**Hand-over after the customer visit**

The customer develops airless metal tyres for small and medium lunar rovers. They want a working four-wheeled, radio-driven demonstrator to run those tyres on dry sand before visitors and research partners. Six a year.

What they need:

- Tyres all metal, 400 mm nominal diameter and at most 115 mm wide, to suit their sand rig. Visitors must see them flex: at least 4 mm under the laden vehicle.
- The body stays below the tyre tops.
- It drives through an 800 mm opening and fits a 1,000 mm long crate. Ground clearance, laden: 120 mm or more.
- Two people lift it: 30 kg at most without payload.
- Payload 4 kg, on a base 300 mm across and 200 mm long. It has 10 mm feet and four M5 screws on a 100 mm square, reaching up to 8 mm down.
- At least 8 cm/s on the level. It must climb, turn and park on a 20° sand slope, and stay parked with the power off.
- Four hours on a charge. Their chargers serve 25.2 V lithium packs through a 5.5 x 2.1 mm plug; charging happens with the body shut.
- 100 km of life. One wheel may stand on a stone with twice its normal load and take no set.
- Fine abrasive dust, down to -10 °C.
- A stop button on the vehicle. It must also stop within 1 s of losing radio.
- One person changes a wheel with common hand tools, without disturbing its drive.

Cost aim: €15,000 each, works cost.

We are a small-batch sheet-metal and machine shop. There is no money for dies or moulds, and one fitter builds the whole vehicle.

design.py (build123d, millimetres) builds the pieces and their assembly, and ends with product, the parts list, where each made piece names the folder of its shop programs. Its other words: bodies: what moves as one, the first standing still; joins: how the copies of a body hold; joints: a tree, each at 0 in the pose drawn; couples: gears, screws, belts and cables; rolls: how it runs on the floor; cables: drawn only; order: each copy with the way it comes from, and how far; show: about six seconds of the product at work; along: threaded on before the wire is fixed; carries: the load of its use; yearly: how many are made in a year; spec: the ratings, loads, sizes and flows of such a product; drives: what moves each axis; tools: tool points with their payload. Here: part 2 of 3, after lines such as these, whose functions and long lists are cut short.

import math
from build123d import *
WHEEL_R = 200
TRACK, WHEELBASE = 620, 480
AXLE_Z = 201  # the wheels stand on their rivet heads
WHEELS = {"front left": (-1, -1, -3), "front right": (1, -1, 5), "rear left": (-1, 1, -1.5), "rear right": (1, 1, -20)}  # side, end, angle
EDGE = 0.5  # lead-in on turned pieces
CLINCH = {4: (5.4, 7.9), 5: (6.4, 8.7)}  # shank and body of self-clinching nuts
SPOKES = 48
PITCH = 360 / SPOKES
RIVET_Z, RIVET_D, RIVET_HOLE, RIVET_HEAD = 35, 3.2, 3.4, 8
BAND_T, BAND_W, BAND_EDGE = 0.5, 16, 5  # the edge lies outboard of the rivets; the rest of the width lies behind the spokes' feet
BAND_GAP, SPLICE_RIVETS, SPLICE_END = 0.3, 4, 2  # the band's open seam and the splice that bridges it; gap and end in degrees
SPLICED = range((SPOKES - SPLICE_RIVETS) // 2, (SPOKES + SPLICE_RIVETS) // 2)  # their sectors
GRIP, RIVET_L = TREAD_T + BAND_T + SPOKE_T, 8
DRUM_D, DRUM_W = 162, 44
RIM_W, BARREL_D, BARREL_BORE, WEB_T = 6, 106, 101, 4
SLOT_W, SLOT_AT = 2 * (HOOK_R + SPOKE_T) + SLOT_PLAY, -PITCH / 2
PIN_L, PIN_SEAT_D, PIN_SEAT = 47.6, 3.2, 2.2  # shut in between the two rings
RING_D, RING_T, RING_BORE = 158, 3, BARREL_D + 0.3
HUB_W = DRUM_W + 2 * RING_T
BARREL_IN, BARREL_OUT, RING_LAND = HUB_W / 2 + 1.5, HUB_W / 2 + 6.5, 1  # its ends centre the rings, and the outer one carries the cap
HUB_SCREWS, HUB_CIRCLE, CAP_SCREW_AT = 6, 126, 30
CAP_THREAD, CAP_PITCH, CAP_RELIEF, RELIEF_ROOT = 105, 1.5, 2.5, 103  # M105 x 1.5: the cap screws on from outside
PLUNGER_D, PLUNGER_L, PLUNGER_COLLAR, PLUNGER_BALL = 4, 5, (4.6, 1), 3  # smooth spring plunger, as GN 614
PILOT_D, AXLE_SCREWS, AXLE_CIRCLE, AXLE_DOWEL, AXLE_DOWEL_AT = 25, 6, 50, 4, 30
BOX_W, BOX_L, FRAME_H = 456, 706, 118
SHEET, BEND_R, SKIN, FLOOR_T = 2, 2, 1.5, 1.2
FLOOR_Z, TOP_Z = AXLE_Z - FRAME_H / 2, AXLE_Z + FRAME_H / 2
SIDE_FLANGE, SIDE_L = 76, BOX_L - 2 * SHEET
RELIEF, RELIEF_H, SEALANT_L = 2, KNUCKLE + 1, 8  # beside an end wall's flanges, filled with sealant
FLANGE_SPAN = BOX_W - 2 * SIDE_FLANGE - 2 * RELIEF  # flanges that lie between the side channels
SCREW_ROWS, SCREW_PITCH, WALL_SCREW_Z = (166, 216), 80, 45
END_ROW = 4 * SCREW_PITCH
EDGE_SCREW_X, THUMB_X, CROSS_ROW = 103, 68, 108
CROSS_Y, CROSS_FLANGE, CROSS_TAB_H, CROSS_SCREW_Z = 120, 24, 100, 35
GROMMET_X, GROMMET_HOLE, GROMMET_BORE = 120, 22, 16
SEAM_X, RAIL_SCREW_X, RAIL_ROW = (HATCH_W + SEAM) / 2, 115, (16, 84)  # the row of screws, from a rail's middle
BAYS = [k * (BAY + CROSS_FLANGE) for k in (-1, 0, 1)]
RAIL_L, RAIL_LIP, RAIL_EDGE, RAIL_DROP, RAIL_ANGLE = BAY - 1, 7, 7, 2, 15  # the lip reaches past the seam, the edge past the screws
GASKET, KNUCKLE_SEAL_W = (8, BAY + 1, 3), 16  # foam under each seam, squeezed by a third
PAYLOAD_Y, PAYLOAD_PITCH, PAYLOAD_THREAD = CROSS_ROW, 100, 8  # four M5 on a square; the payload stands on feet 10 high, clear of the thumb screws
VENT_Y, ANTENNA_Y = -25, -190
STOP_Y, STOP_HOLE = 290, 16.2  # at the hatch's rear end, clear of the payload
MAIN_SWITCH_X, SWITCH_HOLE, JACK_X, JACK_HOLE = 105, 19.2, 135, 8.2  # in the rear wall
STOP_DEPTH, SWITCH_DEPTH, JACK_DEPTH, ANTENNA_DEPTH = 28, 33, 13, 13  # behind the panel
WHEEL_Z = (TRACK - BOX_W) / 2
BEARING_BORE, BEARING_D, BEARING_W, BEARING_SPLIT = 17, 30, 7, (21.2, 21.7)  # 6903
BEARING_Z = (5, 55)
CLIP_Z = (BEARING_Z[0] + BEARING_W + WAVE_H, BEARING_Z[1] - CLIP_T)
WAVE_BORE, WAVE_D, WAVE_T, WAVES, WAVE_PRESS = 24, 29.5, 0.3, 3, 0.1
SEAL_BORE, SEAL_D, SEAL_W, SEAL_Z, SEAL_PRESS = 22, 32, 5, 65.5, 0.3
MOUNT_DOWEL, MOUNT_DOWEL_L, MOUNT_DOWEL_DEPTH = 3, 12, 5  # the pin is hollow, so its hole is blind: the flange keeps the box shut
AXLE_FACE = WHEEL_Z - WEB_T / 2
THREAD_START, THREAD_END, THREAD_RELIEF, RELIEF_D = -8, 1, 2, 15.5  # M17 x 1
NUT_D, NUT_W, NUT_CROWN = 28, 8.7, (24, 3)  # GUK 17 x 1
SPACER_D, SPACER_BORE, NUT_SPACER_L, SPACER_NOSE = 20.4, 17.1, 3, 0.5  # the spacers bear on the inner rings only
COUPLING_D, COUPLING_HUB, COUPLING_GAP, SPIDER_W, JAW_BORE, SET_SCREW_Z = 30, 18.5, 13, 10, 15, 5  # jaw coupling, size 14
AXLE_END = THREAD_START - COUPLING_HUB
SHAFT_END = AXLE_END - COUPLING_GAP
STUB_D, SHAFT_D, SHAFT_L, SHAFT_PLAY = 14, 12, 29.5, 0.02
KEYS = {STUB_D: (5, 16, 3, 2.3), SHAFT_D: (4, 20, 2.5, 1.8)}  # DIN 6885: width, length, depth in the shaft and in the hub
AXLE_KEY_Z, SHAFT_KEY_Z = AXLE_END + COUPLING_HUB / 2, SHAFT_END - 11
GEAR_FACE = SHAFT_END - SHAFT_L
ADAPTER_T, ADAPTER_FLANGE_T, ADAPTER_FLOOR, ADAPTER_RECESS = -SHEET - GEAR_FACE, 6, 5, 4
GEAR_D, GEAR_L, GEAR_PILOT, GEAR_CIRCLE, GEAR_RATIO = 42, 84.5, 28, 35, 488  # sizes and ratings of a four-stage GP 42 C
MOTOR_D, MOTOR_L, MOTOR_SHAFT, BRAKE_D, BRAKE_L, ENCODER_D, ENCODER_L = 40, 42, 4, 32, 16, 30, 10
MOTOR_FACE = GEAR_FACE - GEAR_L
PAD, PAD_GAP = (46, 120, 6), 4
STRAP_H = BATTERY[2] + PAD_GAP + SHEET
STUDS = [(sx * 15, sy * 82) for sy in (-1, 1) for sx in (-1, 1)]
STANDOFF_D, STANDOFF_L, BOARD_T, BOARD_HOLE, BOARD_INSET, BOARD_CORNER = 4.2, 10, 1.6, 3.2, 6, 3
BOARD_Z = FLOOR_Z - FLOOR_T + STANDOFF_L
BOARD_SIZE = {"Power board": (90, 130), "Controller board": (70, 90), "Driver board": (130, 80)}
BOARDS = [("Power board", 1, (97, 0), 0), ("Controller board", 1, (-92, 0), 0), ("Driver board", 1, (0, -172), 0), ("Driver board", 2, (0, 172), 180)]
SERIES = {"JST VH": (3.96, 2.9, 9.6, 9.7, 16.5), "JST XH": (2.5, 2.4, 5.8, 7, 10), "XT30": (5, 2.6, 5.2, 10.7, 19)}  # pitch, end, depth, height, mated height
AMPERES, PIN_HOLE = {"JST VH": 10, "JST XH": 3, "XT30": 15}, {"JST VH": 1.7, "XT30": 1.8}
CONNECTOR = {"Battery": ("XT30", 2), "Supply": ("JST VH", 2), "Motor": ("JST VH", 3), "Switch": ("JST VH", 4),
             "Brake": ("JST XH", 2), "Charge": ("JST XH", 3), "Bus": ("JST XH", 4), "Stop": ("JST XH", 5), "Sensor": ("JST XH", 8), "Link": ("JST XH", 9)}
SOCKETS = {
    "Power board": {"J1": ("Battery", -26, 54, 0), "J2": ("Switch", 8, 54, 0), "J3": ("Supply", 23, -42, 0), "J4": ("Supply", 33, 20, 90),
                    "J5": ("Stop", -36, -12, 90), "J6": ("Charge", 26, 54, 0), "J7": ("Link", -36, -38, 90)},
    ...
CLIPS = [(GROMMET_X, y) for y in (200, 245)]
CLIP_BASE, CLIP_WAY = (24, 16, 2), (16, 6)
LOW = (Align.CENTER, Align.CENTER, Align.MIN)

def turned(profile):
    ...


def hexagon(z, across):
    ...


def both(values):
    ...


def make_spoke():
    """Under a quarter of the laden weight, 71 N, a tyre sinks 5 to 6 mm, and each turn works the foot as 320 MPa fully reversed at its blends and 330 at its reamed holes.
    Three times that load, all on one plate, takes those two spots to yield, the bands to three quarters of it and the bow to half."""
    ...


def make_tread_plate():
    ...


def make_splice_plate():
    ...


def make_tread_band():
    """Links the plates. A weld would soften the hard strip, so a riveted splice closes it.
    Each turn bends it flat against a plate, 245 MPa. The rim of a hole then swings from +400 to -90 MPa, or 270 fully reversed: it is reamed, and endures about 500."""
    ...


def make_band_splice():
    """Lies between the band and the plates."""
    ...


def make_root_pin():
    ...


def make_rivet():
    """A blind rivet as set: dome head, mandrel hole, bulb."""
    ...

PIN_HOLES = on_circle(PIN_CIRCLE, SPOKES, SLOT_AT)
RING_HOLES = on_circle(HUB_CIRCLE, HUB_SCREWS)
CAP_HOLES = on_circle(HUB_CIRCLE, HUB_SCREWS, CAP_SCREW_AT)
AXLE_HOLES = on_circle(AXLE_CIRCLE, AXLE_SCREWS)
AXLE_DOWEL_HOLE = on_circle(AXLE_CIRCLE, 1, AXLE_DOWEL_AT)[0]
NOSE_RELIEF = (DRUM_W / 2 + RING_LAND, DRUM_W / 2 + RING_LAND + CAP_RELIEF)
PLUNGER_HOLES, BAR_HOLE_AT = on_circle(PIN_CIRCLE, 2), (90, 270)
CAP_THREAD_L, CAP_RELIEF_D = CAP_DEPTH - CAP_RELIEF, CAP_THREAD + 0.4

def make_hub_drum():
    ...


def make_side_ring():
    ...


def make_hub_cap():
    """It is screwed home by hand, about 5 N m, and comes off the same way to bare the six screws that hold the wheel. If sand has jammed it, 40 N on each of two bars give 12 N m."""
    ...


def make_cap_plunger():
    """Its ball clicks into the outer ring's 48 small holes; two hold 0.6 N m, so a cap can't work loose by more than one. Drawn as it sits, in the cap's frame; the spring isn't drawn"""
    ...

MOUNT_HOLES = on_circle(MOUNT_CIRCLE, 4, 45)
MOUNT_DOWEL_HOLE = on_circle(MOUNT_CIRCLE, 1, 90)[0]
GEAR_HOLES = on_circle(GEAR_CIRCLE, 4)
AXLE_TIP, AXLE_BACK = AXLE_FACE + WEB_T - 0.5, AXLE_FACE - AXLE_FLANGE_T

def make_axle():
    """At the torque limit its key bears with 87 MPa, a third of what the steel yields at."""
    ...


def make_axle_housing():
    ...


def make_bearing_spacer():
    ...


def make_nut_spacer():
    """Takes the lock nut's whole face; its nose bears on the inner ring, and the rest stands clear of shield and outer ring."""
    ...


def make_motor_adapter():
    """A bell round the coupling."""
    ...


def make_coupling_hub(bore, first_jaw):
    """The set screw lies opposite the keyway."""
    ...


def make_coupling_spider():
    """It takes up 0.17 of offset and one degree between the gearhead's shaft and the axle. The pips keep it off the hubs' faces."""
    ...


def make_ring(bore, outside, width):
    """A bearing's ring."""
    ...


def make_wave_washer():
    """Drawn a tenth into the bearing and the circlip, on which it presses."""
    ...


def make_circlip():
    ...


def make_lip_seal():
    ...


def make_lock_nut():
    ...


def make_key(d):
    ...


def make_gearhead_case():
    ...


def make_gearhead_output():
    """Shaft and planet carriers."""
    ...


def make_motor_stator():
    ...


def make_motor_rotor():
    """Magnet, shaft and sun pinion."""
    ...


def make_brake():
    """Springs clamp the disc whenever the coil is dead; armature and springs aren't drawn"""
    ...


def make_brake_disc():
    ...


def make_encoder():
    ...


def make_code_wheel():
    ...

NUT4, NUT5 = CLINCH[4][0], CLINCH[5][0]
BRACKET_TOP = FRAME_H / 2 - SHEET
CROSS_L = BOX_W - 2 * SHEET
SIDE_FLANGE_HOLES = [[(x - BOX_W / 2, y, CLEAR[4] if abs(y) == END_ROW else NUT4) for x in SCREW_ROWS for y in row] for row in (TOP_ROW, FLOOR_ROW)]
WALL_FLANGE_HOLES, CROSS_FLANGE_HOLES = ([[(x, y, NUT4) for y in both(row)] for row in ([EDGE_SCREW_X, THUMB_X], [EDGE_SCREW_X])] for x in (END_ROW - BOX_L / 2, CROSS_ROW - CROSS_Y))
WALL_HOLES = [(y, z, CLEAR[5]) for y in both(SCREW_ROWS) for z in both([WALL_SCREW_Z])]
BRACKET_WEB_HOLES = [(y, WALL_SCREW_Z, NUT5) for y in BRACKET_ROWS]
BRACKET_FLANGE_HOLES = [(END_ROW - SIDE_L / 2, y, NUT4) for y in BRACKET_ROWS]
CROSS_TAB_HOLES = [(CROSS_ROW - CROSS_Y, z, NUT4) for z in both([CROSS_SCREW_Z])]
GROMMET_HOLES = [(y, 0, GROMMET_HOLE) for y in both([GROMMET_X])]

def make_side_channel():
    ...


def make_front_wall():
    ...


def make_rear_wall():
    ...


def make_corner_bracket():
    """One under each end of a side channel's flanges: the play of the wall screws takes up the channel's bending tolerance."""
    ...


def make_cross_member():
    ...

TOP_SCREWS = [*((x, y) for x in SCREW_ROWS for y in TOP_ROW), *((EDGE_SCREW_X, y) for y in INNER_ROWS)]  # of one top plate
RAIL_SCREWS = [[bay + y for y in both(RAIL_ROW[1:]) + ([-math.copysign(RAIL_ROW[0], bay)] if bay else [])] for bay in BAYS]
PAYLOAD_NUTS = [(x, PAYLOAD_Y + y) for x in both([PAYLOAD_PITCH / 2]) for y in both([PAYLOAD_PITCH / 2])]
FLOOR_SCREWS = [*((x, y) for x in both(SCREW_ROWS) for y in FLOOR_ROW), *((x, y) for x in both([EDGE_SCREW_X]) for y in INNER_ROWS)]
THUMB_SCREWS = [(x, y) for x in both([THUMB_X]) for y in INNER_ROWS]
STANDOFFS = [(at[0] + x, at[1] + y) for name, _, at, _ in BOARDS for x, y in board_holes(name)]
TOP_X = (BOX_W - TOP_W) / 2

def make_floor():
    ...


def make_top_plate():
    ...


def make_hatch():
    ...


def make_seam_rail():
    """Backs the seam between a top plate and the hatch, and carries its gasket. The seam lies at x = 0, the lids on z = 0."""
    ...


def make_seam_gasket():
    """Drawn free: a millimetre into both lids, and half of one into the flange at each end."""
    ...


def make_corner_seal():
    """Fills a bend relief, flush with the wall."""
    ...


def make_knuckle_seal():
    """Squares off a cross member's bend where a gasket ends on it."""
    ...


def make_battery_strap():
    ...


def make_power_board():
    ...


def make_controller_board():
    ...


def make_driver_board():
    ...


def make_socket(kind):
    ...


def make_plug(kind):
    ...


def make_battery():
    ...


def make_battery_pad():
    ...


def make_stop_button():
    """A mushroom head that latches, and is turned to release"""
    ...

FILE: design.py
def make_vent():
    """A membrane under the knurled cap lets the shut box breathe."""
    with BuildPart() as vent:
        revolve(turned([(0, 8), (16, 8, 0.8), (16, 0), (12, 0), (12, -8, 0.8), (6, -8), (6, 3), (0, 3)]), Axis.Z)
        with Locations((0, 0, 1)), PolarLocations(8.4, 16):
            Cylinder(1, 7, align=LOW, mode=Mode.SUBTRACT)
    return vent.part


def make_main_switch():
    with BuildPart() as switch:
        revolve(turned([(0, 2), (14, 2), (14, 1.8), (22, 1.8, 1), (22, 0), (19, 0), (19, -14), (17, -14), (17, -SWITCH_DEPTH), (0, -SWITCH_DEPTH)]), Axis.Z)
    return switch.part


def make_charge_socket():
    with BuildPart() as jack:
        revolve(turned([(0, 1), (2, 1), (2, -7), (5.6, -7), (5.6, 2), (10, 2, 0.3), (10, 0), (8, 0), (8, -8), (6.5, -8), (6.5, -JACK_DEPTH), (0, -JACK_DEPTH)]), Axis.Z)
    return jack.part


def make_antenna():
    with BuildPart() as antenna:
        revolve(turned([(0, 6), (11, 6, 1.5), (11, 0), (6, 0), (6, -8), (4, -8), (4, -ANTENNA_DEPTH), (0, -ANTENNA_DEPTH)]), Axis.Z)
    return antenna.part


def make_grommet():
    with BuildPart() as grommet:
        revolve(turned([(GROMMET_BORE, -2, EDGE), (GROMMET_HOLE + 4, -2, 1), (GROMMET_HOLE + 4, 0), (GROMMET_HOLE, 0), (GROMMET_HOLE, SHEET), (GROMMET_HOLE + 4, SHEET),
                        (GROMMET_HOLE + 4, SHEET + 2, 1), (GROMMET_BORE, SHEET + 2, EDGE)]), Axis.Z)
    return grommet.part


def make_cable_clip():
    """Its loop opens to take the leads; drawn shut"""
    with BuildPart() as clip:
        Box(*CLIP_BASE, align=LOW)
        with BuildSketch(Plane.XZ):
            with Locations((0, CLIP_BASE[2] + CLIP_WAY[1] / 2)):
                RectangleRounded(CLIP_WAY[0] + 3, CLIP_WAY[1] + 3, 2)
                RectangleRounded(*CLIP_WAY, 1, mode=Mode.SUBTRACT)
        extrude(amount=3, both=True)
    return clip.part


# ---------------------------------------------------------------- standard fasteners
def make_cap_screw(d, length):
    head, key = {3: (5.5, 2.5), 4: (7, 3), 5: (8.5, 4)}[d]
    with BuildPart() as screw:
        revolve(turned([(0, d), (head, d, d / 10), (head, 0), (d, 0), (d, -length, d / 10), (0, -length)]), Axis.Z)
        extrude(hexagon(d, key), -0.55 * d, mode=Mode.SUBTRACT)
    return screw.part


def make_button_screw(d, length, flange=0):
    head, height, key = {4: (7.6, 2.2, 2.5), 5: (9.5, 2.75, 3)}[d]
    rim = 0.8 if flange else 0.35
    with BuildPart() as screw:
        with BuildSketch(Plane.XZ):
            with BuildLine():
                collar = [(flange / 2, 0), (flange / 2, rim)] if flange else [(head / 2, 0)]
                Polyline((0.65 * key, height), (0, height), (0, -length), (0.4 * d, -length), (d / 2, 0.1 * d - length), (d / 2, 0), *collar, (head / 2, rim))
                RadiusArc((head / 2, rim), (0.65 * key, height), -d)
            make_face()
        revolve(axis=Axis.Z)
        extrude(hexagon(height, key), -0.3 * d, mode=Mode.SUBTRACT)
    return screw.part


def make_countersunk_screw(d, length):
    head = 2.24 * d
    with BuildPart() as screw:
        revolve(turned([(0, 0), (head, 0), (d, (d - head) / 2), (d, -length, d / 10), (0, -length)]), Axis.Z)
        extrude(hexagon(0, 2.5), -1.8, mode=Mode.SUBTRACT)
    return screw.part


def make_set_screw(d, length):
    with BuildPart() as screw:
        revolve(turned([(0, 0), (d, 0), (d, -length, 0.12 * d), (0, -length)]), Axis.Z)
        extrude(hexagon(0, d / 2), -0.58 * d, mode=Mode.SUBTRACT)
    return screw.part


def make_thumb_screw():
    with BuildPart() as screw:
        revolve(turned([(0, 6.5), (12, 6.5, EDGE), (12, 2, EDGE), (8, 2), (8, 0), (4, 0), (4, -8, 0.4), (0, -8)]), Axis.Z)
        with Locations((0, 0, 2)), PolarLocations(6.3, 16):
            Cylinder(0.7, 5, align=LOW, mode=Mode.SUBTRACT)
    return screw.part


def make_spring_pin(d, length):
    """Drawn a tenth larger than its hole."""
    with BuildPart() as pin:
        revolve(turned([(0.6 * d, 0), (d + 0.1, 0, d / 10), (d + 0.1, length, d / 10), (0.6 * d, length)]), Axis.Z)
        Box(d, d / 8, length, align=(Align.MIN, Align.CENTER, Align.MIN), mode=Mode.SUBTRACT)
    return pin.part


def make_clinch_nut(d):
    shank, body = CLINCH[d]
    with BuildPart() as nut:
        revolve(turned([(d, -0.9), (shank, -0.9), (shank, 0), (body, 0), (body, 2), (d, 2)]), Axis.Z)
    return nut.part


def make_blind_nut(d):
    """Flush with the sheet's far face, and shut against dust. The undercut that the sheet flows into isn't drawn"""
    shank, body = CLINCH[d]
    with BuildPart() as nut:
        revolve(turned([(d, -SKIN), (shank, -SKIN), (shank, 0), (body, 0), (body, 2), (d + 2, 2), (d + 2, PAYLOAD_THREAD + 1, EDGE), (0, PAYLOAD_THREAD + 1),
                        (0, PAYLOAD_THREAD - SKIN), (d, PAYLOAD_THREAD - SKIN)]), Axis.Z)
    return nut.part


def make_standoff():
    with BuildPart() as standoff:
        Cylinder(STANDOFF_D / 2, STANDOFF_L, align=LOW)
        Hole(1.5)
    return standoff.part


def make_stud():
    with BuildPart() as stud:
        revolve(turned([(0, 0), (4, 0), (4, 10, 0.4), (0, 10)]), Axis.Z)
    return stud.part


def make_nut(d, across, height, insert=0):
    with BuildPart() as nut:
        extrude(hexagon(0, across), height)
        if insert:
            Cylinder(across / 2 - 0.2, height + insert, align=LOW)
        Hole(d / 2)
    return nut.part


# ---------------------------------------------------------------- places
def place(at, z_dir=(0, 0, 1), x_dir=None):
    return Plane(origin=at, x_dir=x_dir, z_dir=z_dir).location


UP, DOWN, FLIP = (0, 0, 1), (0, 0, -1), Rot(180, 0, 0)
CENTRES = [(sx * TRACK / 2, sy * WHEELBASE / 2, AXLE_Z) for sx, sy, _ in WHEELS.values()]
# All four tyres sweep the same way; the hubs of the right pair face the other way in theirs.
TYRES = [place(at, (-1, 0, 0), (0, -1, 0)) * Rot(0, 0, angle) for at, (_, _, angle) in zip(CENTRES, WHEELS.values())]
HUBS = [tyre * FLIP if sx > 0 else tyre for tyre, (sx, _, _) in zip(TYRES, WHEELS.values())]
AXLES = [hub * Pos(0, 0, -WHEEL_Z) for hub in HUBS]
MOUNTS = [place((sx * BOX_W / 2, sy * WHEELBASE / 2, AXLE_Z), (sx, 0, 0), (0, sx, 0)) for sx, sy, _ in WHEELS.values()]
MOTORS = [place((sx * (BOX_W / 2 + MOTOR_FACE), sy * WHEELBASE / 2, AXLE_Z), (sx, 0, 0), UP) for sx, sy, _ in WHEELS.values()]
BRAKES, ENCODERS = ([at * Pos(0, 0, -z) for at in MOTORS] for z in (MOTOR_L, MOTOR_L + BRAKE_L))
COUPLING_HUBS = {STUB_D: [at * Pos(0, 0, THREAD_START) * FLIP for at in AXLES], SHAFT_D: [at * Pos(0, 0, SHAFT_END - COUPLING_HUB) for at in AXLES]}
SECTORS = [tyre * Rot(0, 0, k * PITCH) for tyre in TYRES for k in range(SPOKES)]
PLATES = {"Tread plate": [n for n in range(SPOKES) if n not in SPLICED], "Splice plate": list(SPLICED)}  # their sectors
PLATE_PLACES = {name: [tyre * Rot(0, 0, n * PITCH) * Pos(WHEEL_R, 0, 0) for tyre in TYRES for n in sectors] for name, sectors in PLATES.items()}
SPLICES = [tyre * Rot(0, 0, PITCH * sum(SPLICED) / SPLICE_RIVETS) * side * Pos(0, 0, RIVET_Z) for tyre in TYRES for side in (FLIP, Pos())]
BANDS = [at * Rot(0, 0, 180) for at in SPLICES]
CAPS = [hub * Pos(0, 0, HUB_W / 2) * Rot(0, 0, -SLOT_AT) for hub in HUBS]
RINGS = [hub * side * Pos(0, 0, DRUM_W / 2) for hub in HUBS for side in (Pos(), FLIP)]
SIDES = [place((sx * BOX_W / 2, 0, AXLE_Z), UP, (sx, 0, 0)) for sx in (-1, 1)]
WALLS = [place((0, sy * BOX_L / 2, AXLE_Z), UP, (0, sy, 0)) for sy in (-1, 1)]
CROSSES = [place((0, sy * CROSS_Y, AXLE_Z), UP, (0, sy, 0)) for sy in (-1, 1)]
BRACKETS = [place((sx * sum(SCREW_ROWS) / 2, sy * SIDE_L / 2, AXLE_Z), side, (0, sy, 0)) for sx, sy, _ in WHEELS.values() for side in (UP, DOWN)]
RAILS = [place((sx * SEAM_X, y, TOP_Z), UP, (sx, 0, 0)) for sx in (-1, 1) for y in BAYS]
RAIL_FIXINGS = [[(sx * RAIL_SCREW_X, y) for y in row] for sx in (-1, 1) for row in RAIL_SCREWS]
LID_Z = TOP_Z + SKIN
STOP, VENT, ANTENNA = (Pos(0, y, LID_Z) for y in (STOP_Y, VENT_Y, ANTENNA_Y))
MAIN_SWITCH, JACK = (place((x, BOX_L / 2, AXLE_Z), (0, 1, 0)) for x in (MAIN_SWITCH_X, JACK_X))
BOARD_PLACES = {f"{name}-{n}": Pos(*at, BOARD_Z) * Rot(0, 0, angle) for name, n, at, angle in BOARDS}
CONNECTORS = {kind: [(copy, ref, at * Pos(x, y, BOARD_T) * Rot(0, 0, angle)) for copy, at in BOARD_PLACES.items()
                     for ref, (k, x, y, angle) in SOCKETS[copy[:-2]].items() if k == kind] for kind in CONNECTOR}


def flange_nuts(at, height, top, bottom):
    """Clinch nuts inside the two flanges of a C section."""
    return [at * place((x, y, way * (height / 2 - SHEET)), (0, 0, -way)) for way, holes in ((1, top), (-1, bottom)) for x, y, d in holes if d == NUT4]


CLINCH_NUTS = {  # M4, by the copy that holds them
    **{f"Side channel-{k + 1}": flange_nuts(at, FRAME_H, *SIDE_FLANGE_HOLES) for k, at in enumerate(SIDES)},
    **{name: flange_nuts(at, FRAME_H, *WALL_FLANGE_HOLES) for name, at in zip(("Front wall-1", "Rear wall-1"), WALLS)},
    **{f"Corner bracket-{k + 1}": flange_nuts(at, 2 * BRACKET_TOP, BRACKET_FLANGE_HOLES, []) for k, at in enumerate(BRACKETS)},
    **{f"Cross member-{k + 1}": [*flange_nuts(at, FRAME_H, *CROSS_FLANGE_HOLES),
                                 *(at * place((x, way * (CROSS_L / 2 - SHEET), z), (0, -way, 0)) for way in (-1, 1) for x, z, _ in CROSS_TAB_HOLES)] for k, at in enumerate(CROSSES)},
    **{f"Seam rail-{k + 1}": [place((*p, TOP_Z - SKIN), DOWN) for p in row] for k, row in enumerate(RAIL_FIXINGS)},
}

if __name__ == "__main__":
    spoke, tread_plate, tread_band, splice, root_pin = make_spoke(), make_tread_plate(), make_tread_band(), make_band_splice(), make_root_pin()
    rivet, splice_plate, plunger = make_rivet(), make_splice_plate(), make_cap_plunger()
    drum, side_ring, cap, axle = make_hub_drum(), make_side_ring(), make_hub_cap(), make_axle()
    ring_screw, cap_screw, axle_screw, axle_dowel = make_countersunk_screw(4, 10), make_cap_screw(4, 10), make_cap_screw(5, 10), make_spring_pin(AXLE_DOWEL, 10)
    housing, spacer, adapter, circlip, seal, lock_nut = make_axle_housing(), make_bearing_spacer(), make_motor_adapter(), make_circlip(), make_lip_seal(), make_lock_nut()
    nut_spacer, axle_key, key, set_screw, brake, brake_disc = make_nut_spacer(), make_key(STUB_D), make_key(SHAFT_D), make_set_screw(4, 6), make_brake(), make_brake_disc()
    axle_hub, gear_hub, spider = make_coupling_hub(STUB_D, -22.5), make_coupling_hub(SHAFT_D, 67.5), make_coupling_spider()
    rail, gasket, corner_seal, knuckle_seal, blind_nut = make_seam_rail(), make_seam_gasket(), make_corner_seal(), make_knuckle_seal(), make_blind_nut(5)
    inner_ring, outer_ring, wave_washer = make_ring(BEARING_BORE, BEARING_SPLIT[0], BEARING_W), make_ring(BEARING_SPLIT[1], BEARING_D, BEARING_W), make_wave_washer()
    gear_case, gear_output, stator, rotor, encoder, code_wheel = make_gearhead_case(), make_gearhead_output(), make_motor_stator(), make_motor_rotor(), make_encoder(), make_code_wheel()
    gear_screw, mount_screw, mount_dowel = make_cap_screw(4, 12), make_cap_screw(5, 16), make_spring_pin(MOUNT_DOWEL, MOUNT_DOWEL_L)
    side, bracket, cross, top_plate, grommet, clip = make_side_channel(), make_corner_bracket(), make_cross_member(), make_top_plate(), make_grommet(), make_cable_clip()
    clinch4, clinch5, panel_screw, wall_screw, thumb_screw = make_clinch_nut(4), make_clinch_nut(5), make_button_screw(4, 8), make_button_screw(5, 8, 11.8), make_thumb_screw()
    standoff, stud, strap_nut, board_screw, driver = make_standoff(), make_stud(), make_nut(4, 7, 3.2, 1.8), make_cap_screw(3, 6), make_driver_board()
    sockets, plugs = ({kind: [at * part for _, _, at in places] for kind, places in CONNECTORS.items() for part in [make(kind)]} for make in (make_socket, make_plug))
    assembly = Compound(children=[
        Pos(0, 0, FLOOR_Z - FLOOR_T) * make_floor(),  # Floor-1
        *[at * side for at in SIDES],  # Side channel
        WALLS[0] * make_front_wall(),  # Front wall-1
        WALLS[1] * make_rear_wall(),  # Rear wall-1
        *[at * bracket for at in BRACKETS],  # Corner bracket
        *[at * cross for at in CROSSES],  # Cross member
        *[place((sx * TOP_X, 0, TOP_Z), UP, (sx, 0, 0)) * top_plate for sx in (-1, 1)],  # Top plate
        Pos(0, 0, TOP_Z) * make_hatch(),  # Hatch-1
        *[at * rail for at in RAILS],  # Seam rail
        *[at * Pos(0, 0, -RAIL_DROP) * gasket for at in RAILS],  # Seam gasket
        *[at * Pos(0, y, z) * corner_seal for at in WALLS for y in both([(FLANGE_SPAN + RELIEF) / 2]) for z in both([(FRAME_H - RELIEF_H) / 2])],  # Corner seal
        *[at * Pos(0, y, FRAME_H / 2) * knuckle_seal for at in CROSSES for y in both([SEAM_X])],  # Knuckle seal
        *[place((*p, TOP_Z), DOWN) * blind_nut for p in PAYLOAD_NUTS],  # Payload nut
        *[at * clinch4 for places in CLINCH_NUTS.values() for at in places],  # Clinch nut M4
        *[at * place((-SHEET, y, z), (-1, 0, 0)) * clinch5 for at in BRACKETS for y, z, _ in BRACKET_WEB_HOLES],  # Clinch nut M5
        *[Pos(sx * x, y, LID_Z) * panel_screw for sx in (-1, 1) for x, y in TOP_SCREWS],  # Top screw
        *[Pos(*p, LID_Z) * panel_screw for row in RAIL_FIXINGS for p in row],  # Rail screw
        *[place((*p, FLOOR_Z - FLOOR_T), DOWN) * panel_screw for p in FLOOR_SCREWS],  # Floor screw
        *[at * place((0, y, z), (1, 0, 0)) * panel_screw for at in SIDES for y in both([CROSS_ROW]) for z in both([CROSS_SCREW_Z])],  # Side screw
        *[at * place((0, y, z), (1, 0, 0)) * wall_screw for at in WALLS for y, z, _ in WALL_HOLES],  # Wall screw
        *[Pos(*p, LID_Z) * thumb_screw for p in THUMB_SCREWS],  # Thumb screw
        *[at * spoke for at in SECTORS],  # Spoke
        *[at * tread_plate for at in PLATE_PLACES["Tread plate"]],  # Tread plate
        *[at * splice_plate for at in PLATE_PLACES["Splice plate"]],  # Splice plate
        *[at * tread_band for at in BANDS],  # Tread band
        *[at * splice for at in SPLICES],  # Band splice
        *[at * place((WHEEL_R, 0, z), (1, 0, 0)) * rivet for at in SECTORS for z in both([RIVET_Z])],  # Tread rivet
        *[at * Pos(*p, -PIN_L / 2) * root_pin for at in TYRES for p in PIN_HOLES],  # Root pin
        *[at * drum for at in HUBS],  # Hub drum
        *[at * side_ring for at in RINGS],  # Side ring
        *[at * Pos(*p, RING_T - 0.02) * ring_screw for at in RINGS for p in RING_HOLES],  # Ring screw
        *[at * cap for at in CAPS],  # Hub cap
        *[at * Pos(*p) * plunger for at in CAPS for p in PLUNGER_HOLES],  # Cap plunger
        *[at * Pos(*p, RING_T) * cap_screw for at in RINGS for p in CAP_HOLES],  # Cap screw
        *[at * axle for at in AXLES],  # Axle
        *[at * Pos(*p, WEB_T / 2) * axle_screw for at in HUBS for p in AXLE_HOLES],  # Axle screw
        *[at * Pos(*AXLE_DOWEL_HOLE, AXLE_BACK) * axle_dowel for at in AXLES],  # Axle dowel
        *[at * housing for at in MOUNTS],  # Axle housing
        *[at * Pos(0, 0, z) * inner_ring for at in AXLES for z in BEARING_Z],  # Bearing inner ring
        *[at * Pos(0, 0, z) * outer_ring for at in MOUNTS for z in BEARING_Z],  # Bearing outer ring
        *[at * Pos(0, 0, BEARING_Z[0] + BEARING_W) * spacer for at in AXLES],  # Bearing spacer
        *[at * Pos(0, 0, BEARING_Z[0] + BEARING_W) * wave_washer for at in MOUNTS],  # Wave washer
        *[at * Pos(0, 0, z) * circlip for at in MOUNTS for z in CLIP_Z],  # Circlip
        *[at * Pos(0, 0, SEAL_Z) * seal for at in MOUNTS],  # Lip seal
        *[at * Pos(0, 0, BEARING_Z[0] - NUT_SPACER_L) * nut_spacer for at in AXLES],  # Nut spacer
        *[at * Pos(0, 0, BEARING_Z[0] - NUT_SPACER_L - NUT_W) * lock_nut for at in AXLES],  # Lock nut
        *[at * Pos(0, 0, AXLE_KEY_Z) * axle_key for at in AXLES],  # Axle key
        *[at * Pos(0, 0, SHAFT_KEY_Z) * key for at in AXLES],  # Shaft key
        *[at * axle_hub for at in COUPLING_HUBS[STUB_D]],  # Axle coupling hub
        *[at * gear_hub for at in COUPLING_HUBS[SHAFT_D]],  # Gearhead coupling hub
        *[at * Pos(0, 0, AXLE_END - COUPLING_GAP / 2) * spider for at in AXLES],  # Coupling spider
        *[hubs[k] * place((SHAFT_PLAY / 2 - d / 2 - 6, 0, SET_SCREW_Z), (-1, 0, 0)) * set_screw for k in range(len(WHEELS)) for d, hubs in COUPLING_HUBS.items()],  # Set screw
        *[at * Pos(0, 0, GEAR_FACE) * adapter for at in MOUNTS],  # Motor adapter
        *[at * Pos(*p, GEAR_FACE + ADAPTER_FLOOR) * gear_screw for at in MOUNTS for p in GEAR_HOLES],  # Gearhead screw
        *[at * place((*p, -SHEET - ADAPTER_FLANGE_T), DOWN) * mount_screw for at in MOUNTS for p in MOUNT_HOLES],  # Mount screw
        *[at * Pos(*MOUNT_DOWEL_HOLE, MOUNT_DOWEL_DEPTH - MOUNT_DOWEL_L) * mount_dowel for at in MOUNTS],  # Mount dowel
        *[at * Pos(0, 0, GEAR_FACE) * gear_case for at in MOUNTS],  # Gearhead case
        *[at * Pos(0, 0, GEAR_FACE) * gear_output for at in AXLES],  # Gearhead output
        *[at * stator for at in MOTORS],  # Motor stator
        *[at * rotor for at in MOTORS],  # Motor rotor
        *[at * brake for at in BRAKES],  # Brake
        *[at * brake_disc for at in BRAKES],  # Brake disc
        *[at * encoder for at in ENCODERS],  # Encoder
        *[at * code_wheel for at in ENCODERS],  # Code wheel
        Pos(0, 0, FLOOR_Z) * make_battery(),  # Battery-1
        Pos(0, 0, FLOOR_Z + STRAP_H - SHEET) * make_battery_pad(),  # Battery pad-1
        Pos(0, 0, FLOOR_Z) * make_battery_strap(),  # Battery strap-1
        *[Pos(*p, FLOOR_Z - FLOOR_T) * stud for p in STUDS],  # Strap stud
        *[Pos(*p, FLOOR_Z + SHEET) * strap_nut for p in STUDS],  # Strap nut
        *[Pos(*p, FLOOR_Z - FLOOR_T) * standoff for p in STANDOFFS],  # Standoff
        *[Pos(*p, BOARD_Z + BOARD_T) * board_screw for p in STANDOFFS],  # Board screw
        BOARD_PLACES["Power board-1"] * make_power_board(),  # Power board-1
        BOARD_PLACES["Controller board-1"] * make_controller_board(),  # Controller board-1
        *[BOARD_PLACES[f"Driver board-{n}"] * driver for n in (1, 2)],  # Driver board
        *sockets["Battery"],  # Battery socket
        *plugs["Battery"],  # Battery plug
        *sockets["Switch"],  # Switch socket
        *plugs["Switch"],  # Switch plug
        *sockets["Brake"],  # Brake socket
        *plugs["Brake"],  # Brake plug
        *sockets["Supply"],  # Supply socket
        *plugs["Supply"],  # Supply plug
        *sockets["Motor"],  # Motor socket
        *plugs["Motor"],  # Motor plug
        *sockets["Charge"],  # Charge socket
        *plugs["Charge"],  # Charge plug
        *sockets["Stop"],  # Stop socket
        *plugs["Stop"],  # Stop plug
        *sockets["Bus"],  # Bus socket
        *plugs["Bus"],  # Bus plug
        *sockets["Link"],  # Link socket
        *plugs["Link"],  # Link plug
        *sockets["Sensor"],  # Sensor socket
        *plugs["Sensor"],  # Sensor plug
        STOP * make_stop_button(),  # Stop button-1
        MAIN_SWITCH * make_main_switch(),  # Main switch-1
        STOP * Pos(0, 0, -SKIN) * FLIP * make_nut(16, 19, 3),  # Stop nut-1
        VENT * make_vent(),  # Vent-1
        VENT * Pos(0, 0, -SKIN) * FLIP * make_nut(12, 14, 2),  # Vent nut-1
        MAIN_SWITCH * Pos(0, 0, -SHEET) * FLIP * make_nut(19, 22, 3),  # Switch nut-1
        JACK * make_charge_socket(),  # Charge jack-1
        JACK * Pos(0, 0, -SHEET) * FLIP * make_nut(8, 13, 4),  # Jack nut-1
        ANTENNA * make_antenna(),  # Antenna-1
        ANTENNA * Pos(0, 0, -SKIN) * FLIP * make_nut(6, 8, 2),  # Antenna nut-1
        *[at * place((0, y, z), (-1, 0, 0)) * grommet for at in CROSSES for y, z, _ in GROMMET_HOLES],  # Grommet
        *[Pos(*p, FLOOR_Z) * clip for p in CLIPS],  # Cable clip
    ])


# ---------------------------------------------------------------- product
def copies(piece, count, k=0):
    """The names of the k-th run of count copies."""
    return [f"{piece}-{k * count + n + 1}" for n in range(count)]


def way(at, x=0, y=0, z=0):
    """A direction of the frame at, in the product's frame."""
    return [round(v, 5) for v in (at * Pos(x, y, z)).position - at.position]


def put(names, toward, travel):
    return {"put": [names] if isinstance(names, str) else names, "from": list(toward), "travel": travel}


def made(name, material, finish):
    return {name: {"folder": name.lower().replace(" ", "_"), "material": material, "finish": finish}}


def thread(male, d, pitch, a, b):
    return {"male": male, "d": d, "pitch": pitch, "from": list(a), "to": list(b)}


def tapped(d, pitch, holes, z0, z1):
    return [thread(False, d, pitch, (*p, z0), (*p, z1)) for p in holes]


SHEET_ALLOY, BAR_ALLOY, AXLE_STEEL = "aluminium 5052-H32", "aluminium 6061-T6", "stainless steel 303"
SPRING = "stainless spring steel 301"  # hard strip, yield 1350 MPa; stress-relieved at 350 C after forming, which the steps leave out
GEARMOTOR = (f"gearmotor: planetary gearbox 42 mm {GEAR_RATIO}:1, 15 N m continuous, 22.5 N m peak; brushless motor 24 V 30 W, 70 mN m/A, with Hall sensors; "
             "power-off brake 24 V 2.5 W 0.1 N m; encoder 512 lines")
pieces = {
    **made("Spoke", SPRING, "#8f7f62 stainless steel"), **made("Tread band", SPRING, "stainless steel"), **made("Band splice", SPRING, "stainless steel"),
    **made("Axle", AXLE_STEEL, "stainless steel"), **made("Nut spacer", AXLE_STEEL, "stainless steel"),
    **{k: v for name in (*PLATES, "Root pin", "Hub drum", "Side ring", "Hub cap", "Axle housing", "Bearing spacer", "Motor adapter") for k, v in made(name, BAR_ALLOY, "aluminium").items()},
    **{k: v for name in ("Side channel", "Front wall", "Rear wall", "Corner bracket", "Cross member", "Floor", "Top plate", "Hatch", "Seam rail", "Battery strap")
       for k, v in made(name, SHEET_ALLOY, "aluminium").items()},
    **{k: v for name in BOARD_SIZE for k, v in made(name, "FR4", "green plastic").items()},
    "Tread rivet": {"bought": f"multi-grip blind rivet {RIVET_D}x{RIVET_L}, grip 1 to 5, large dome head, A2", "material": "stainless steel 304", "finish": "stainless steel", "set": True},

    "Cap plunger": {"bought": f"smooth spring plunger {PLUNGER_D}x{PLUNGER_L} with collar, ball {PLUNGER_BALL}, stroke 0.8, 2.5 to 6 N", "material": "stainless steel 304", "finish": "stainless steel"},
    # All screws but the thumb screws go in with medium threadlocker. The hub caps take none: their threads have a dry film of MoS2 against galling.
    "Ring screw": {"bought": "ISO10642 M4x10", "finish": "stainless steel"},
    "Cap screw": {"bought": "ISO4762 M4x10", "finish": "stainless steel"},
    "Axle screw": {"bought": "ISO4762 M5x10", "finish": "stainless steel"},
    **{name: {"bought": f"slotted spring pin ISO 8752 {size}", "material": SPRING, "finish": "stainless steel", "flexible": True}
       for name, size in (("Axle dowel", f"{AXLE_DOWEL}x10"), ("Mount dowel", f"{MOUNT_DOWEL}x{MOUNT_DOWEL_L}"))},
    "Bearing inner ring": {"bought": "BEARING 6903"},
    "Bearing outer ring": {"bought": "BEARING 6903"},
    "Wave washer": {"bought": f"wave washer {WAVE_BORE} x {WAVE_D} x {WAVE_T} for bearing preload, 2.5 free", "material": SPRING, "finish": "stainless steel", "flexible": True},
    "Circlip": {"bought": "circlip DIN 472 30x1.2", "material": SPRING, "finish": "stainless steel", "flexible": True},
    "Lip seal": {"bought": f"spring-loaded PTFE lip seal {SEAL_BORE}x{SEAL_D}x{SEAL_W}", "material": "PTFE", "finish": "black plastic", "grams": 5, "flexible": True},
    "Lock nut": {"bought": "self-locking shaft nut GUK 17x1 with nylon insert", "material": "steel C45", "finish": "zinc steel", "threads": [thread(False, BEARING_BORE, 1, (0, 0, 0), (0, 0, NUT_W))]},
    **{name: {"bought": "parallel key DIN 6885 A {0}x{0}x{1}".format(*KEYS[d]), "material": "steel C45", "finish": "steel"} for name, d in (("Axle key", STUB_D), ("Shaft key", SHAFT_D))},
    **{name: {"bought": f"jaw coupling hub, size 14, bore {d} H7 with keyway", "material": "aluminium 7075-T6", "finish": "aluminium",
              "threads": [thread(False, 4, 0.7, (-COUPLING_D / 2, 0, SET_SCREW_Z), (-d / 2, 0, SET_SCREW_Z))]}
       for name, d in (("Axle coupling hub", STUB_D), ("Gearhead coupling hub", SHAFT_D))},
    "Coupling spider": {"bought": "jaw coupling spider, size 14, 64 Shore D, 16 N m rated, 32 N m peak", "material": "TPU", "finish": "green plastic"},
    "Set screw": {"bought": "ISO4026 M4x6", "finish": "stainless steel"},
    "Gearhead screw": {"bought": "ISO4762 M4x12", "finish": "stainless steel"},
    "Mount screw": {"bought": "ISO4762 M5x16", "finish": "stainless steel"},
    "Gearhead case": {"bought": GEARMOTOR, "finish": "steel", "grams": 330, "threads": tapped(4, 0.7, GEAR_HOLES, 0, -10)},
    "Gearhead output": {"bought": GEARMOTOR, "finish": "steel", "grams": 230},
    "Motor stator": {"bought": GEARMOTOR, "finish": "black paint", "grams": 150},
    "Motor rotor": {"bought": GEARMOTOR, "finish": "steel", "grams": 50},
    "Brake": {"bought": GEARMOTOR, "finish": "steel", "grams": 45},
    "Brake disc": {"bought": GEARMOTOR, "finish": "steel", "grams": 5},
    "Encoder": {"bought": GEARMOTOR, "finish": "black plastic", "grams": 12},
    "Code wheel": {"bought": GEARMOTOR, "finish": "steel", "grams": 2},
    "Clinch nut M4": {"bought": "CLINCH M4"},
    "Clinch nut M5": {"bought": "CLINCH M5"},
    **{name: {"bought": "ISO7380 M4x8", "finish": "stainless steel"} for name in ("Top screw", "Rail screw", "Floor screw", "Side screw")},
    "Payload nut": {"bought": "blind self-clinching nut M5", "material": "steel C45", "finish": "zinc steel", "threads": [thread(False, 5, 0.8, (0, 0, -SKIN), (0, 0, PAYLOAD_THREAD - SKIN))]},
    "Seam gasket": {"bought": "self-adhesive soft closed-cell foam tape {0} x {2}, cut to {1}".format(*GASKET), "material": "foam", "finish": "grey foam"},
    **{name: {"bought": "bead of MS polymer sealant", "material": "rubber", "finish": "#b4b7bb plastic"} for name in ("Corner seal", "Knuckle seal")},
    "Wall screw": {"bought": "flanged button head screw ISO 7380-2 M5x8", "material": "stainless steel 304", "finish": "stainless steel", "threads": [thread(True, 5, 0.8, (0, 0, 0), (0, 0, -8))]},
    "Thumb screw": {"bought": "knurled thumb screw M4x8, head 12", "material": "stainless steel 303", "finish": "stainless steel", "threads": [thread(True, 4, 0.7, (0, 0, 0), (0, 0, -8))]},
    "Battery": {"bought": "lithium-ion battery pack 7S2P 25.2 V 6 Ah 150 Wh with protection board, 15 A fuse and thermistor", "finish": "blue plastic", "grams": 740},
    "Battery pad": {"bought": "self-adhesive foam pad {} x {} x {}".format(*PAD), "material": "foam", "finish": "black foam"},
    "Strap stud": {"bought": "STUD M4x10"},
    "Strap nut": {"bought": "ISO10511 M4"},
    "Standoff": {"bought": f"STANDOFF M3x{STANDOFF_L}"},
    "Board screw": {"bought": "ISO4762 M3x6", "finish": "stainless steel"},
    **{f"{kind} {part}": {"bought": f"{series} {part}, {poles} poles, keyed, {AMPERES[series]} A", "material": "PA6", "finish": "yellow plastic" if series == "XT30" else "white plastic"}
       for kind, (series, poles) in CONNECTOR.items() for part in ("socket", "plug")},
    "Stop button": {"bought": "latching emergency stop button 16 mm, two normally closed contacts, 30 V 2 A, IP65", "finish": "red plastic", "grams": 23,
                    "threads": [thread(True, 16, 1, (0, 0, 0), (0, 0, -10))]},
    "Vent": {"bought": "membrane vent plug M12, knurled", "material": "stainless steel 303", "finish": "stainless steel", "threads": [thread(True, 12, 0.75, (0, 0, 0), (0, 0, -8))]},
    "Main switch": {"bought": "latching push switch 19 mm, 30 V 10 A", "finish": "stainless steel", "grams": 25, "threads": [thread(True, 19, 1, (0, 0, 0), (0, 0, -14))]},
    **{name: {"bought": f"panel nut M{d}x{pitch}", "material": "stainless steel 303", "finish": "stainless steel", "threads": [thread(False, d, pitch, (0, 0, 0), (0, 0, height))]}
       for name, d, pitch, height in (("Stop nut", 16, 1, 3), ("Vent nut", 12, 0.75, 2), ("Switch nut", 19, 1, 3), ("Antenna nut", 6, 0.75, 2))},
    "Charge jack": {"bought": "JACK 5.5x2.1"},
    "Jack nut": {"bought": "ISO4035 M8x1"},
    "Antenna": {"bought": "stub antenna 2.4 GHz, M6 stud, with coaxial lead", "finish": "light grey plastic", "grams": 5, "threads": [thread(True, 6, 0.75, (0, 0, 0), (0, 0, -8))]},
    "Grommet": {"bought": f"grommet {GROMMET_BORE} x {GROMMET_HOLE} x {SHEET}", "material": "silicone", "finish": "black rubber"},
    "Cable clip": {"bought": "self-adhesive cable clip", "material": "PA6", "finish": "white plastic"},
}
pieces["Spoke"]["flexible"] = pieces["Tread band"]["flexible"] = pieces["Band splice"]["flexible"] = True
pieces["Axle"]["threads"] = [thread(True, BEARING_BORE, 1, (0, 0, THREAD_START), (0, 0, THREAD_END)), *tapped(5, 0.8, AXLE_HOLES, AXLE_FACE, AXLE_BACK)]
pieces["Hub drum"]["threads"] = [thread(True, CAP_THREAD, CAP_PITCH, (0, 0, BARREL_OUT), (0, 0, NOSE_RELIEF[1])),
                                 *(t for s in (1, -1) for t in tapped(4, 0.7, RING_HOLES + CAP_HOLES, s * DRUM_W / 2, s * (DRUM_W / 2 - RIM_W)))]
pieces["Hub cap"]["threads"] = [thread(False, CAP_THREAD, CAP_PITCH, (0, 0, 0), (0, 0, CAP_THREAD_L))]

TURNING = {"Spoke": SPOKES, **{name: len(sectors) for name, sectors in PLATES.items()}, "Tread band": 2, "Band splice": 2, "Tread rivet": 2 * SPOKES, "Root pin": SPOKES,
           "Hub drum": 1, "Side ring": 2, "Ring screw": 2 * HUB_SCREWS, "Hub cap": 1, "Cap plunger": len(PLUNGER_HOLES), "Cap screw": 2 * HUB_SCREWS, "Axle": 1, "Axle screw": AXLE_SCREWS, "Axle dowel": 1,
           "Bearing inner ring": 2, "Bearing spacer": 1, "Nut spacer": 1, "Lock nut": 1, "Axle key": 1, "Axle coupling hub": 1, "Coupling spider": 1,
           "Gearhead coupling hub": 1, "Set screw": 2, "Shaft key": 1, "Gearhead output": 1}  # copies in one wheel's body
bodies, joints, couples, drives, joins = {"frame": ["Floor-1"]}, [], [], [], []
bench_steps, side_steps, wheel_steps = [], {-1: [], 1: []}, []
for k, (name, (sx, _, _)) in enumerate(WHEELS.items()):
    n, out, back = k + 1, (sx, 0, 0), (-sx, 0, 0)
    own = {piece: copies(piece, count, k) for piece, count in {**TURNING, "Bearing outer ring": 2, "Circlip": 2, "Gearhead screw": 4, "Mount screw": 4}.items()}
    bodies[f"{name} wheel"] = [copy for piece in TURNING for copy in own[piece]]
    bodies[f"{name} rotor"] = [f"Motor rotor-{n}", f"Brake disc-{n}", f"Code wheel-{n}"]
    joints += [{"name": name, "type": "hinge", "on": "frame", "moves": f"{name} wheel", "at": CENTRES[k], "axis": [1, 0, 0]},
               {"name": f"{name} rotor", "type": "hinge", "on": "frame", "moves": f"{name} rotor", "at": tuple(MOTORS[k].position), "axis": [1, 0, 0]}]
    couples.append({"follows": f"{name} rotor", "drive": name, "ratio": GEAR_RATIO, "between": [f"Motor rotor-{n}", f"Gearhead output-{n}"], "unit": True})
    # Laden with 4 kg, a wheel takes 2.9 N m on level sand and 9.7 to turn on the spot. On sand sloping 20 degrees each lower wheel takes 9.9 to climb, and 14 to turn as well.
    # The gearhead sets the rating: 15 N m is 48 mN m and 0.8 A at the motor, at 64 % efficiency. The bridge's limit of 1 A sets the peak.
    # Parked on that slope, a lower wheel puts 13 mN m on its brake, which holds 100.
    drives.append({"joint": name, "by": [f"Motor stator-{n}", f"Motor rotor-{n}"], "rated": 15, "peak": 20, "speed": 29, "brake": True})
    joins += [*([ring, f"Axle-{n}", "press"] for ring in own["Bearing inner ring"]), *([copy, f"Hub cap-{n}", "press"] for copy in own["Cap plunger"]),
              [f"Axle dowel-{n}", f"Axle-{n}", "press"], [f"Mount dowel-{n}", f"Axle housing-{n}", "press"], [f"Lip seal-{n}", f"Axle housing-{n}", "press"]]
    bearings = [list(pair) for pair in zip(own["Bearing inner ring"], own["Bearing outer ring"])]
    radial = [way(at, x=1) for at in SECTORS[k * SPOKES:(k + 1) * SPOKES]]
    plates = {sector: copy for piece, sectors in PLATES.items() for sector, copy in zip(sectors, own[piece])}
    slots = [way(at * Rot(0, 0, SLOT_AT), x=12) for at in SECTORS[k * SPOKES:(k + 1) * SPOKES]]
    keyed, opposite = way(AXLES[k], x=1), way(AXLES[k], x=-1)
    bench_steps += [
        {"group": f"{name} housing", "steps": [
            {"put": [f"Axle housing-{n}"]}, put(f"Mount dowel-{n}", back, 18), put(f"Lip seal-{n}", out, 10), put(bearings[1], back, 70),
            put(own["Circlip"][1], back, 62), put(own["Circlip"][0], back, 22)]},
        {"group": f"{name} axle", "steps": [
            {"put": own["Axle"]}, put(own["Axle dowel"], out, 12), put(f"@{name} housing", back, 105), put(own["Bearing spacer"], back, 85), put(f"Wave washer-{n}", back, 45),
            put(bearings[0], back, 42), put(own["Nut spacer"], back, 35), put(own["Lock nut"], back, 32),
            put(own["Axle key"], keyed, 20), put(own["Axle coupling hub"], back, 22), put(own["Set screw"][0], opposite, 12), put(own["Coupling spider"], back, 15)]},
        {"group": f"{name} drive", "steps": [
            {"put": [f"{part}-{n}" for part in ("Gearhead case", "Gearhead output", "Motor stator", "Motor rotor", "Brake", "Brake disc", "Encoder", "Code wheel")]},
            put(own["Shaft key"], keyed, 20), put(f"Motor adapter-{n}", out, 35), put(own["Gearhead screw"], out, 75),
            put(own["Gearhead coupling hub"], out, 60), put(own["Set screw"][1], opposite, 22)]},
        # Each spoke is pushed into its slots from the rim, the round nose of its hook first. For riveting, the hub sits on the mandrel of a round jig, whose
        # tapered pin lines up foot, band and plate through the holes of one row while the rivet of the other row is set; the jig isn't drawn
        {"group": f"{name} wheel", "steps": [
            {"put": own["Hub drum"]}, put(own["Side ring"][1], back, 25), put(own["Ring screw"][HUB_SCREWS:] + own["Cap screw"][HUB_SCREWS:], back, 12),
            *({"put": [spoke], "path": [slot, [sx * 70, 0, 0]]} for spoke, slot in zip(own["Spoke"], slots)),
            put(own["Root pin"], out, 55), put(own["Side ring"][0], out, 25), put(own["Ring screw"][:HUB_SCREWS] + own["Cap screw"][:HUB_SCREWS], out, 12),
            *(put(band, (side, 0, 0), BAND_W + 2) for band, side in zip(own["Tread band"], (1, -1))), put(own["Band splice"], way(SPLICES[2 * k], x=1), 10),
            *(step for i in range(SPOKES) for step in (put(plates[i], radial[i], 10), put(own["Tread rivet"][2 * i:2 * i + 2], radial[i], 10)))]},
        {"group": f"{name} cap", "steps": [{"put": own["Hub cap"]}, put(own["Cap plunger"], back, 8)]}]
    side_steps[sx] += [put(f"@{name} axle", out, 45), put(f"@{name} drive", back, 80), put(own["Mount screw"], back, 20)]
    wheel_steps += [put(f"@{name} wheel", out, 30), put(own["Axle screw"], out, 40), put(f"@{name} cap", out, 15)]

sheet_steps, nut_names = [], iter(copies("Clinch nut M4", sum(map(len, CLINCH_NUTS.values()))))
for holder, places in CLINCH_NUTS.items():
    nuts, n = {next(nut_names): tuple(way(at, z=1)) for at in places}, int(holder[-1])
    extra = []
    if holder.startswith("Corner"):
        nuts |= dict.fromkeys(copies("Clinch nut M5", len(BRACKET_WEB_HOLES), n - 1), tuple(way(BRACKETS[n - 1], x=-1)))
    if holder.startswith("Cross"):
        extra = [put(copies("Grommet", 2, n - 1), way(CROSSES[n - 1], x=1), 8), {"put": copies("Knuckle seal", 2, n - 1), "in_place": "poured"}]
        joins += [[bead, holder, "glue"] for bead in copies("Knuckle seal", 2, n - 1)]
    if holder.startswith("Seam"):
        extra = [put(f"Seam gasket-{n}", UP, 5)]
        joins.append([f"Seam gasket-{n}", holder, "glue"])
    if holder.startswith("Rear"):
        extra = [put(["Main switch-1", "Charge jack-1"], (0, 1, 0), 35), put(["Switch nut-1", "Jack nut-1"], (0, -1, 0), 35)]
    joins += [[nut, holder, "press"] for nut in nuts]
    sheet_steps.append({"group": holder, "steps": [{"put": [holder]}, *(put([nut for nut in nuts if nuts[nut] == w], w, 3) for w in dict.fromkeys(nuts.values())), *extra]})

SOCKET_AT = {(copy, ref): (kind, n + 1, at) for kind, places in CONNECTORS.items() for n, (copy, ref, at) in enumerate(places)}
FLOOR_INSERTS = [*copies("Standoff", len(STANDOFFS)), *copies("Strap stud", len(STUDS))]
joins += [*([nut, "Hatch-1", "press"] for nut in copies("Payload nut", len(PAYLOAD_NUTS))),
          *([bead, f"{wall} wall-1", "glue"] for k, wall in enumerate(("Front", "Rear")) for bead in copies("Corner seal", 4, k)),
          *([insert, "Floor-1", "press"] for insert in FLOOR_INSERTS), *([clip, "Floor-1", "glue"] for clip in copies("Cable clip", len(CLIPS))), ["Battery pad-1", "Battery strap-1", "glue"],
          *([f"{kind} socket-{n}", copy, "solder"] for (copy, _), (kind, n, _) in SOCKET_AT.items()),
          *([f"{kind} plug-{n}", f"{kind} socket-{n}", "press"] for kind, n, _ in SOCKET_AT.values())]  # plugs hold by their contacts and a moulded latch
floor_screws = dict(zip(copies("Floor screw", len(FLOOR_SCREWS)), FLOOR_SCREWS))
order = [
    *sheet_steps, *bench_steps,
    *({"group": f"side {k + 1}", "steps": [{"put": [f"@Side channel-{k + 1}"]}, *side_steps[sx]]} for k, sx in enumerate((-1, 1))),
    *({"group": f"top {k + 1}", "steps": [{"put": [f"Top plate-{k + 1}"]}, put([f"@{name}" for name in copies("Seam rail", len(BAYS), k)], DOWN, 10),
                                          put(copies("Rail screw", sum(map(len, RAIL_SCREWS)), k), UP, 10)]} for k in range(2)),
    *({"group": board, "steps": [{"put": [board]}, put([f"{kind} socket-{n}" for (copy, _), (kind, n, _) in SOCKET_AT.items() if copy == board], UP, 5)]} for board in BOARD_PLACES),
    {"group": "strap", "steps": [{"put": ["Battery strap-1"]}, put("Battery pad-1", DOWN, 50)]},
    {"group": "hatch", "steps": [{"put": ["Hatch-1"]}, put(copies("Payload nut", len(PAYLOAD_NUTS)), DOWN, 5),
                                 put(["Stop button-1", "Vent-1", "Antenna-1"], UP, 32), put(["Stop nut-1", "Vent nut-1", "Antenna nut-1"], DOWN, 30)]},
    *({"group": f"{wall} end", "steps": [{"put": [f"@{wall} wall-1"]}, put([f"@{name}" for name in copies("Corner bracket", 4, k)], (0, -sy, 0), 10),
                                         put(copies("Wall screw", len(WALL_HOLES), k), (0, sy, 0), 10)]} for k, (wall, sy) in enumerate((("Front", -1), ("Rear", 1)))),
    {"put": ["Floor-1"]}, put(FLOOR_INSERTS, DOWN, 12), put(copies("Cable clip", len(CLIPS)), UP, 10),
    put(["@Cross member-1", "@Cross member-2"], UP, 20),
    *(step for k, sx in enumerate((-1, 1)) for step in (put(f"@side {k + 1}", (sx, 0, 0), 230), put(copies("Side screw", 4, k), (sx, 0, 0), 10))),
    put([name for name, (_, y) in floor_screws.items() if abs(y) != END_ROW], DOWN, 10),
    put([f"@{board}" for board in BOARD_PLACES], UP, 120), put(copies("Board screw", len(STANDOFFS)), UP, 10),
    put("Battery-1", UP, 125), put("@strap", UP, 125), put(copies("Strap nut", len(STUDS)), UP, 10),
    put([f"{kind} plug-{n}" for kind, n, _ in SOCKET_AT.values()], UP, 12),
    put("@Front end", (0, -1, 0), 50), put("@Rear end", (0, 1, 0), 50), put([name for name, (_, y) in floor_screws.items() if abs(y) == END_ROW], DOWN, 10),
    {"put": copies("Corner seal", 8), "in_place": "poured"},
    put(["@top 1", "@top 2"], UP, 20), put(copies("Top screw", 2 * len(TOP_SCREWS)), UP, 10),
    put("@hatch", UP, 30), put(copies("Thumb screw", len(THUMB_SCREWS)), UP, 10),
    *wheel_steps,
]


def lead(d, finish, *bends):
    """A cable along straights, rounded at each corner to four diameters where there is room."""
    points, through = [Vector(p) for p in bends], []
    for k, (a, b) in enumerate(zip(points, points[1:])):
        along, length = (b - a).normalized(), (b - a).length
        cut = [4 * d * math.tan(math.radians((points[n] - points[n - 1]).get_angle(points[n + 1] - points[n])) / 2) if 0 < n < len(points) - 1 else 0 for n in (k, k + 1)]
        share = min(1, (length - 1) / sum(cut))
        through += [["frame", tuple(p), tuple(along)] for p in (a + along * cut[0] * share, b - along * cut[1] * share)]
    return {"d": d, "finish": finish, "through": through}


def rising(board, ref, z=AXLE_Z):
    """From a plug's top straight up to z."""
    kind, _, at = SOCKET_AT[board, ref]
    top = at.position + (0, 0, SERIES[CONNECTOR[kind][0]][4])
    return [top, (top.X, top.Y, z)]


def falling(board, ref, z=AXLE_Z):
    return rising(board, ref, z)[::-1]


def to_rear(x, z, clip_x):
    """Through the rear grommet, and down through the clips under the gearhead."""
    low = FLOOR_Z + CLIP_BASE[2] + CLIP_WAY[1] / 2
    return [(x, CROSS_Y - 25, z), (x, CROSS_Y + 20, z), (clip_x, CLIPS[0][1] - 20, low), (clip_x, CLIPS[1][1] + 20, low)]


def terminal(at, depth, straight=22):
    """Straight up to the back of a part in a panel."""
    return [(at * Pos(0, 0, -depth - straight)).position, (at * Pos(0, 0, -depth)).position]
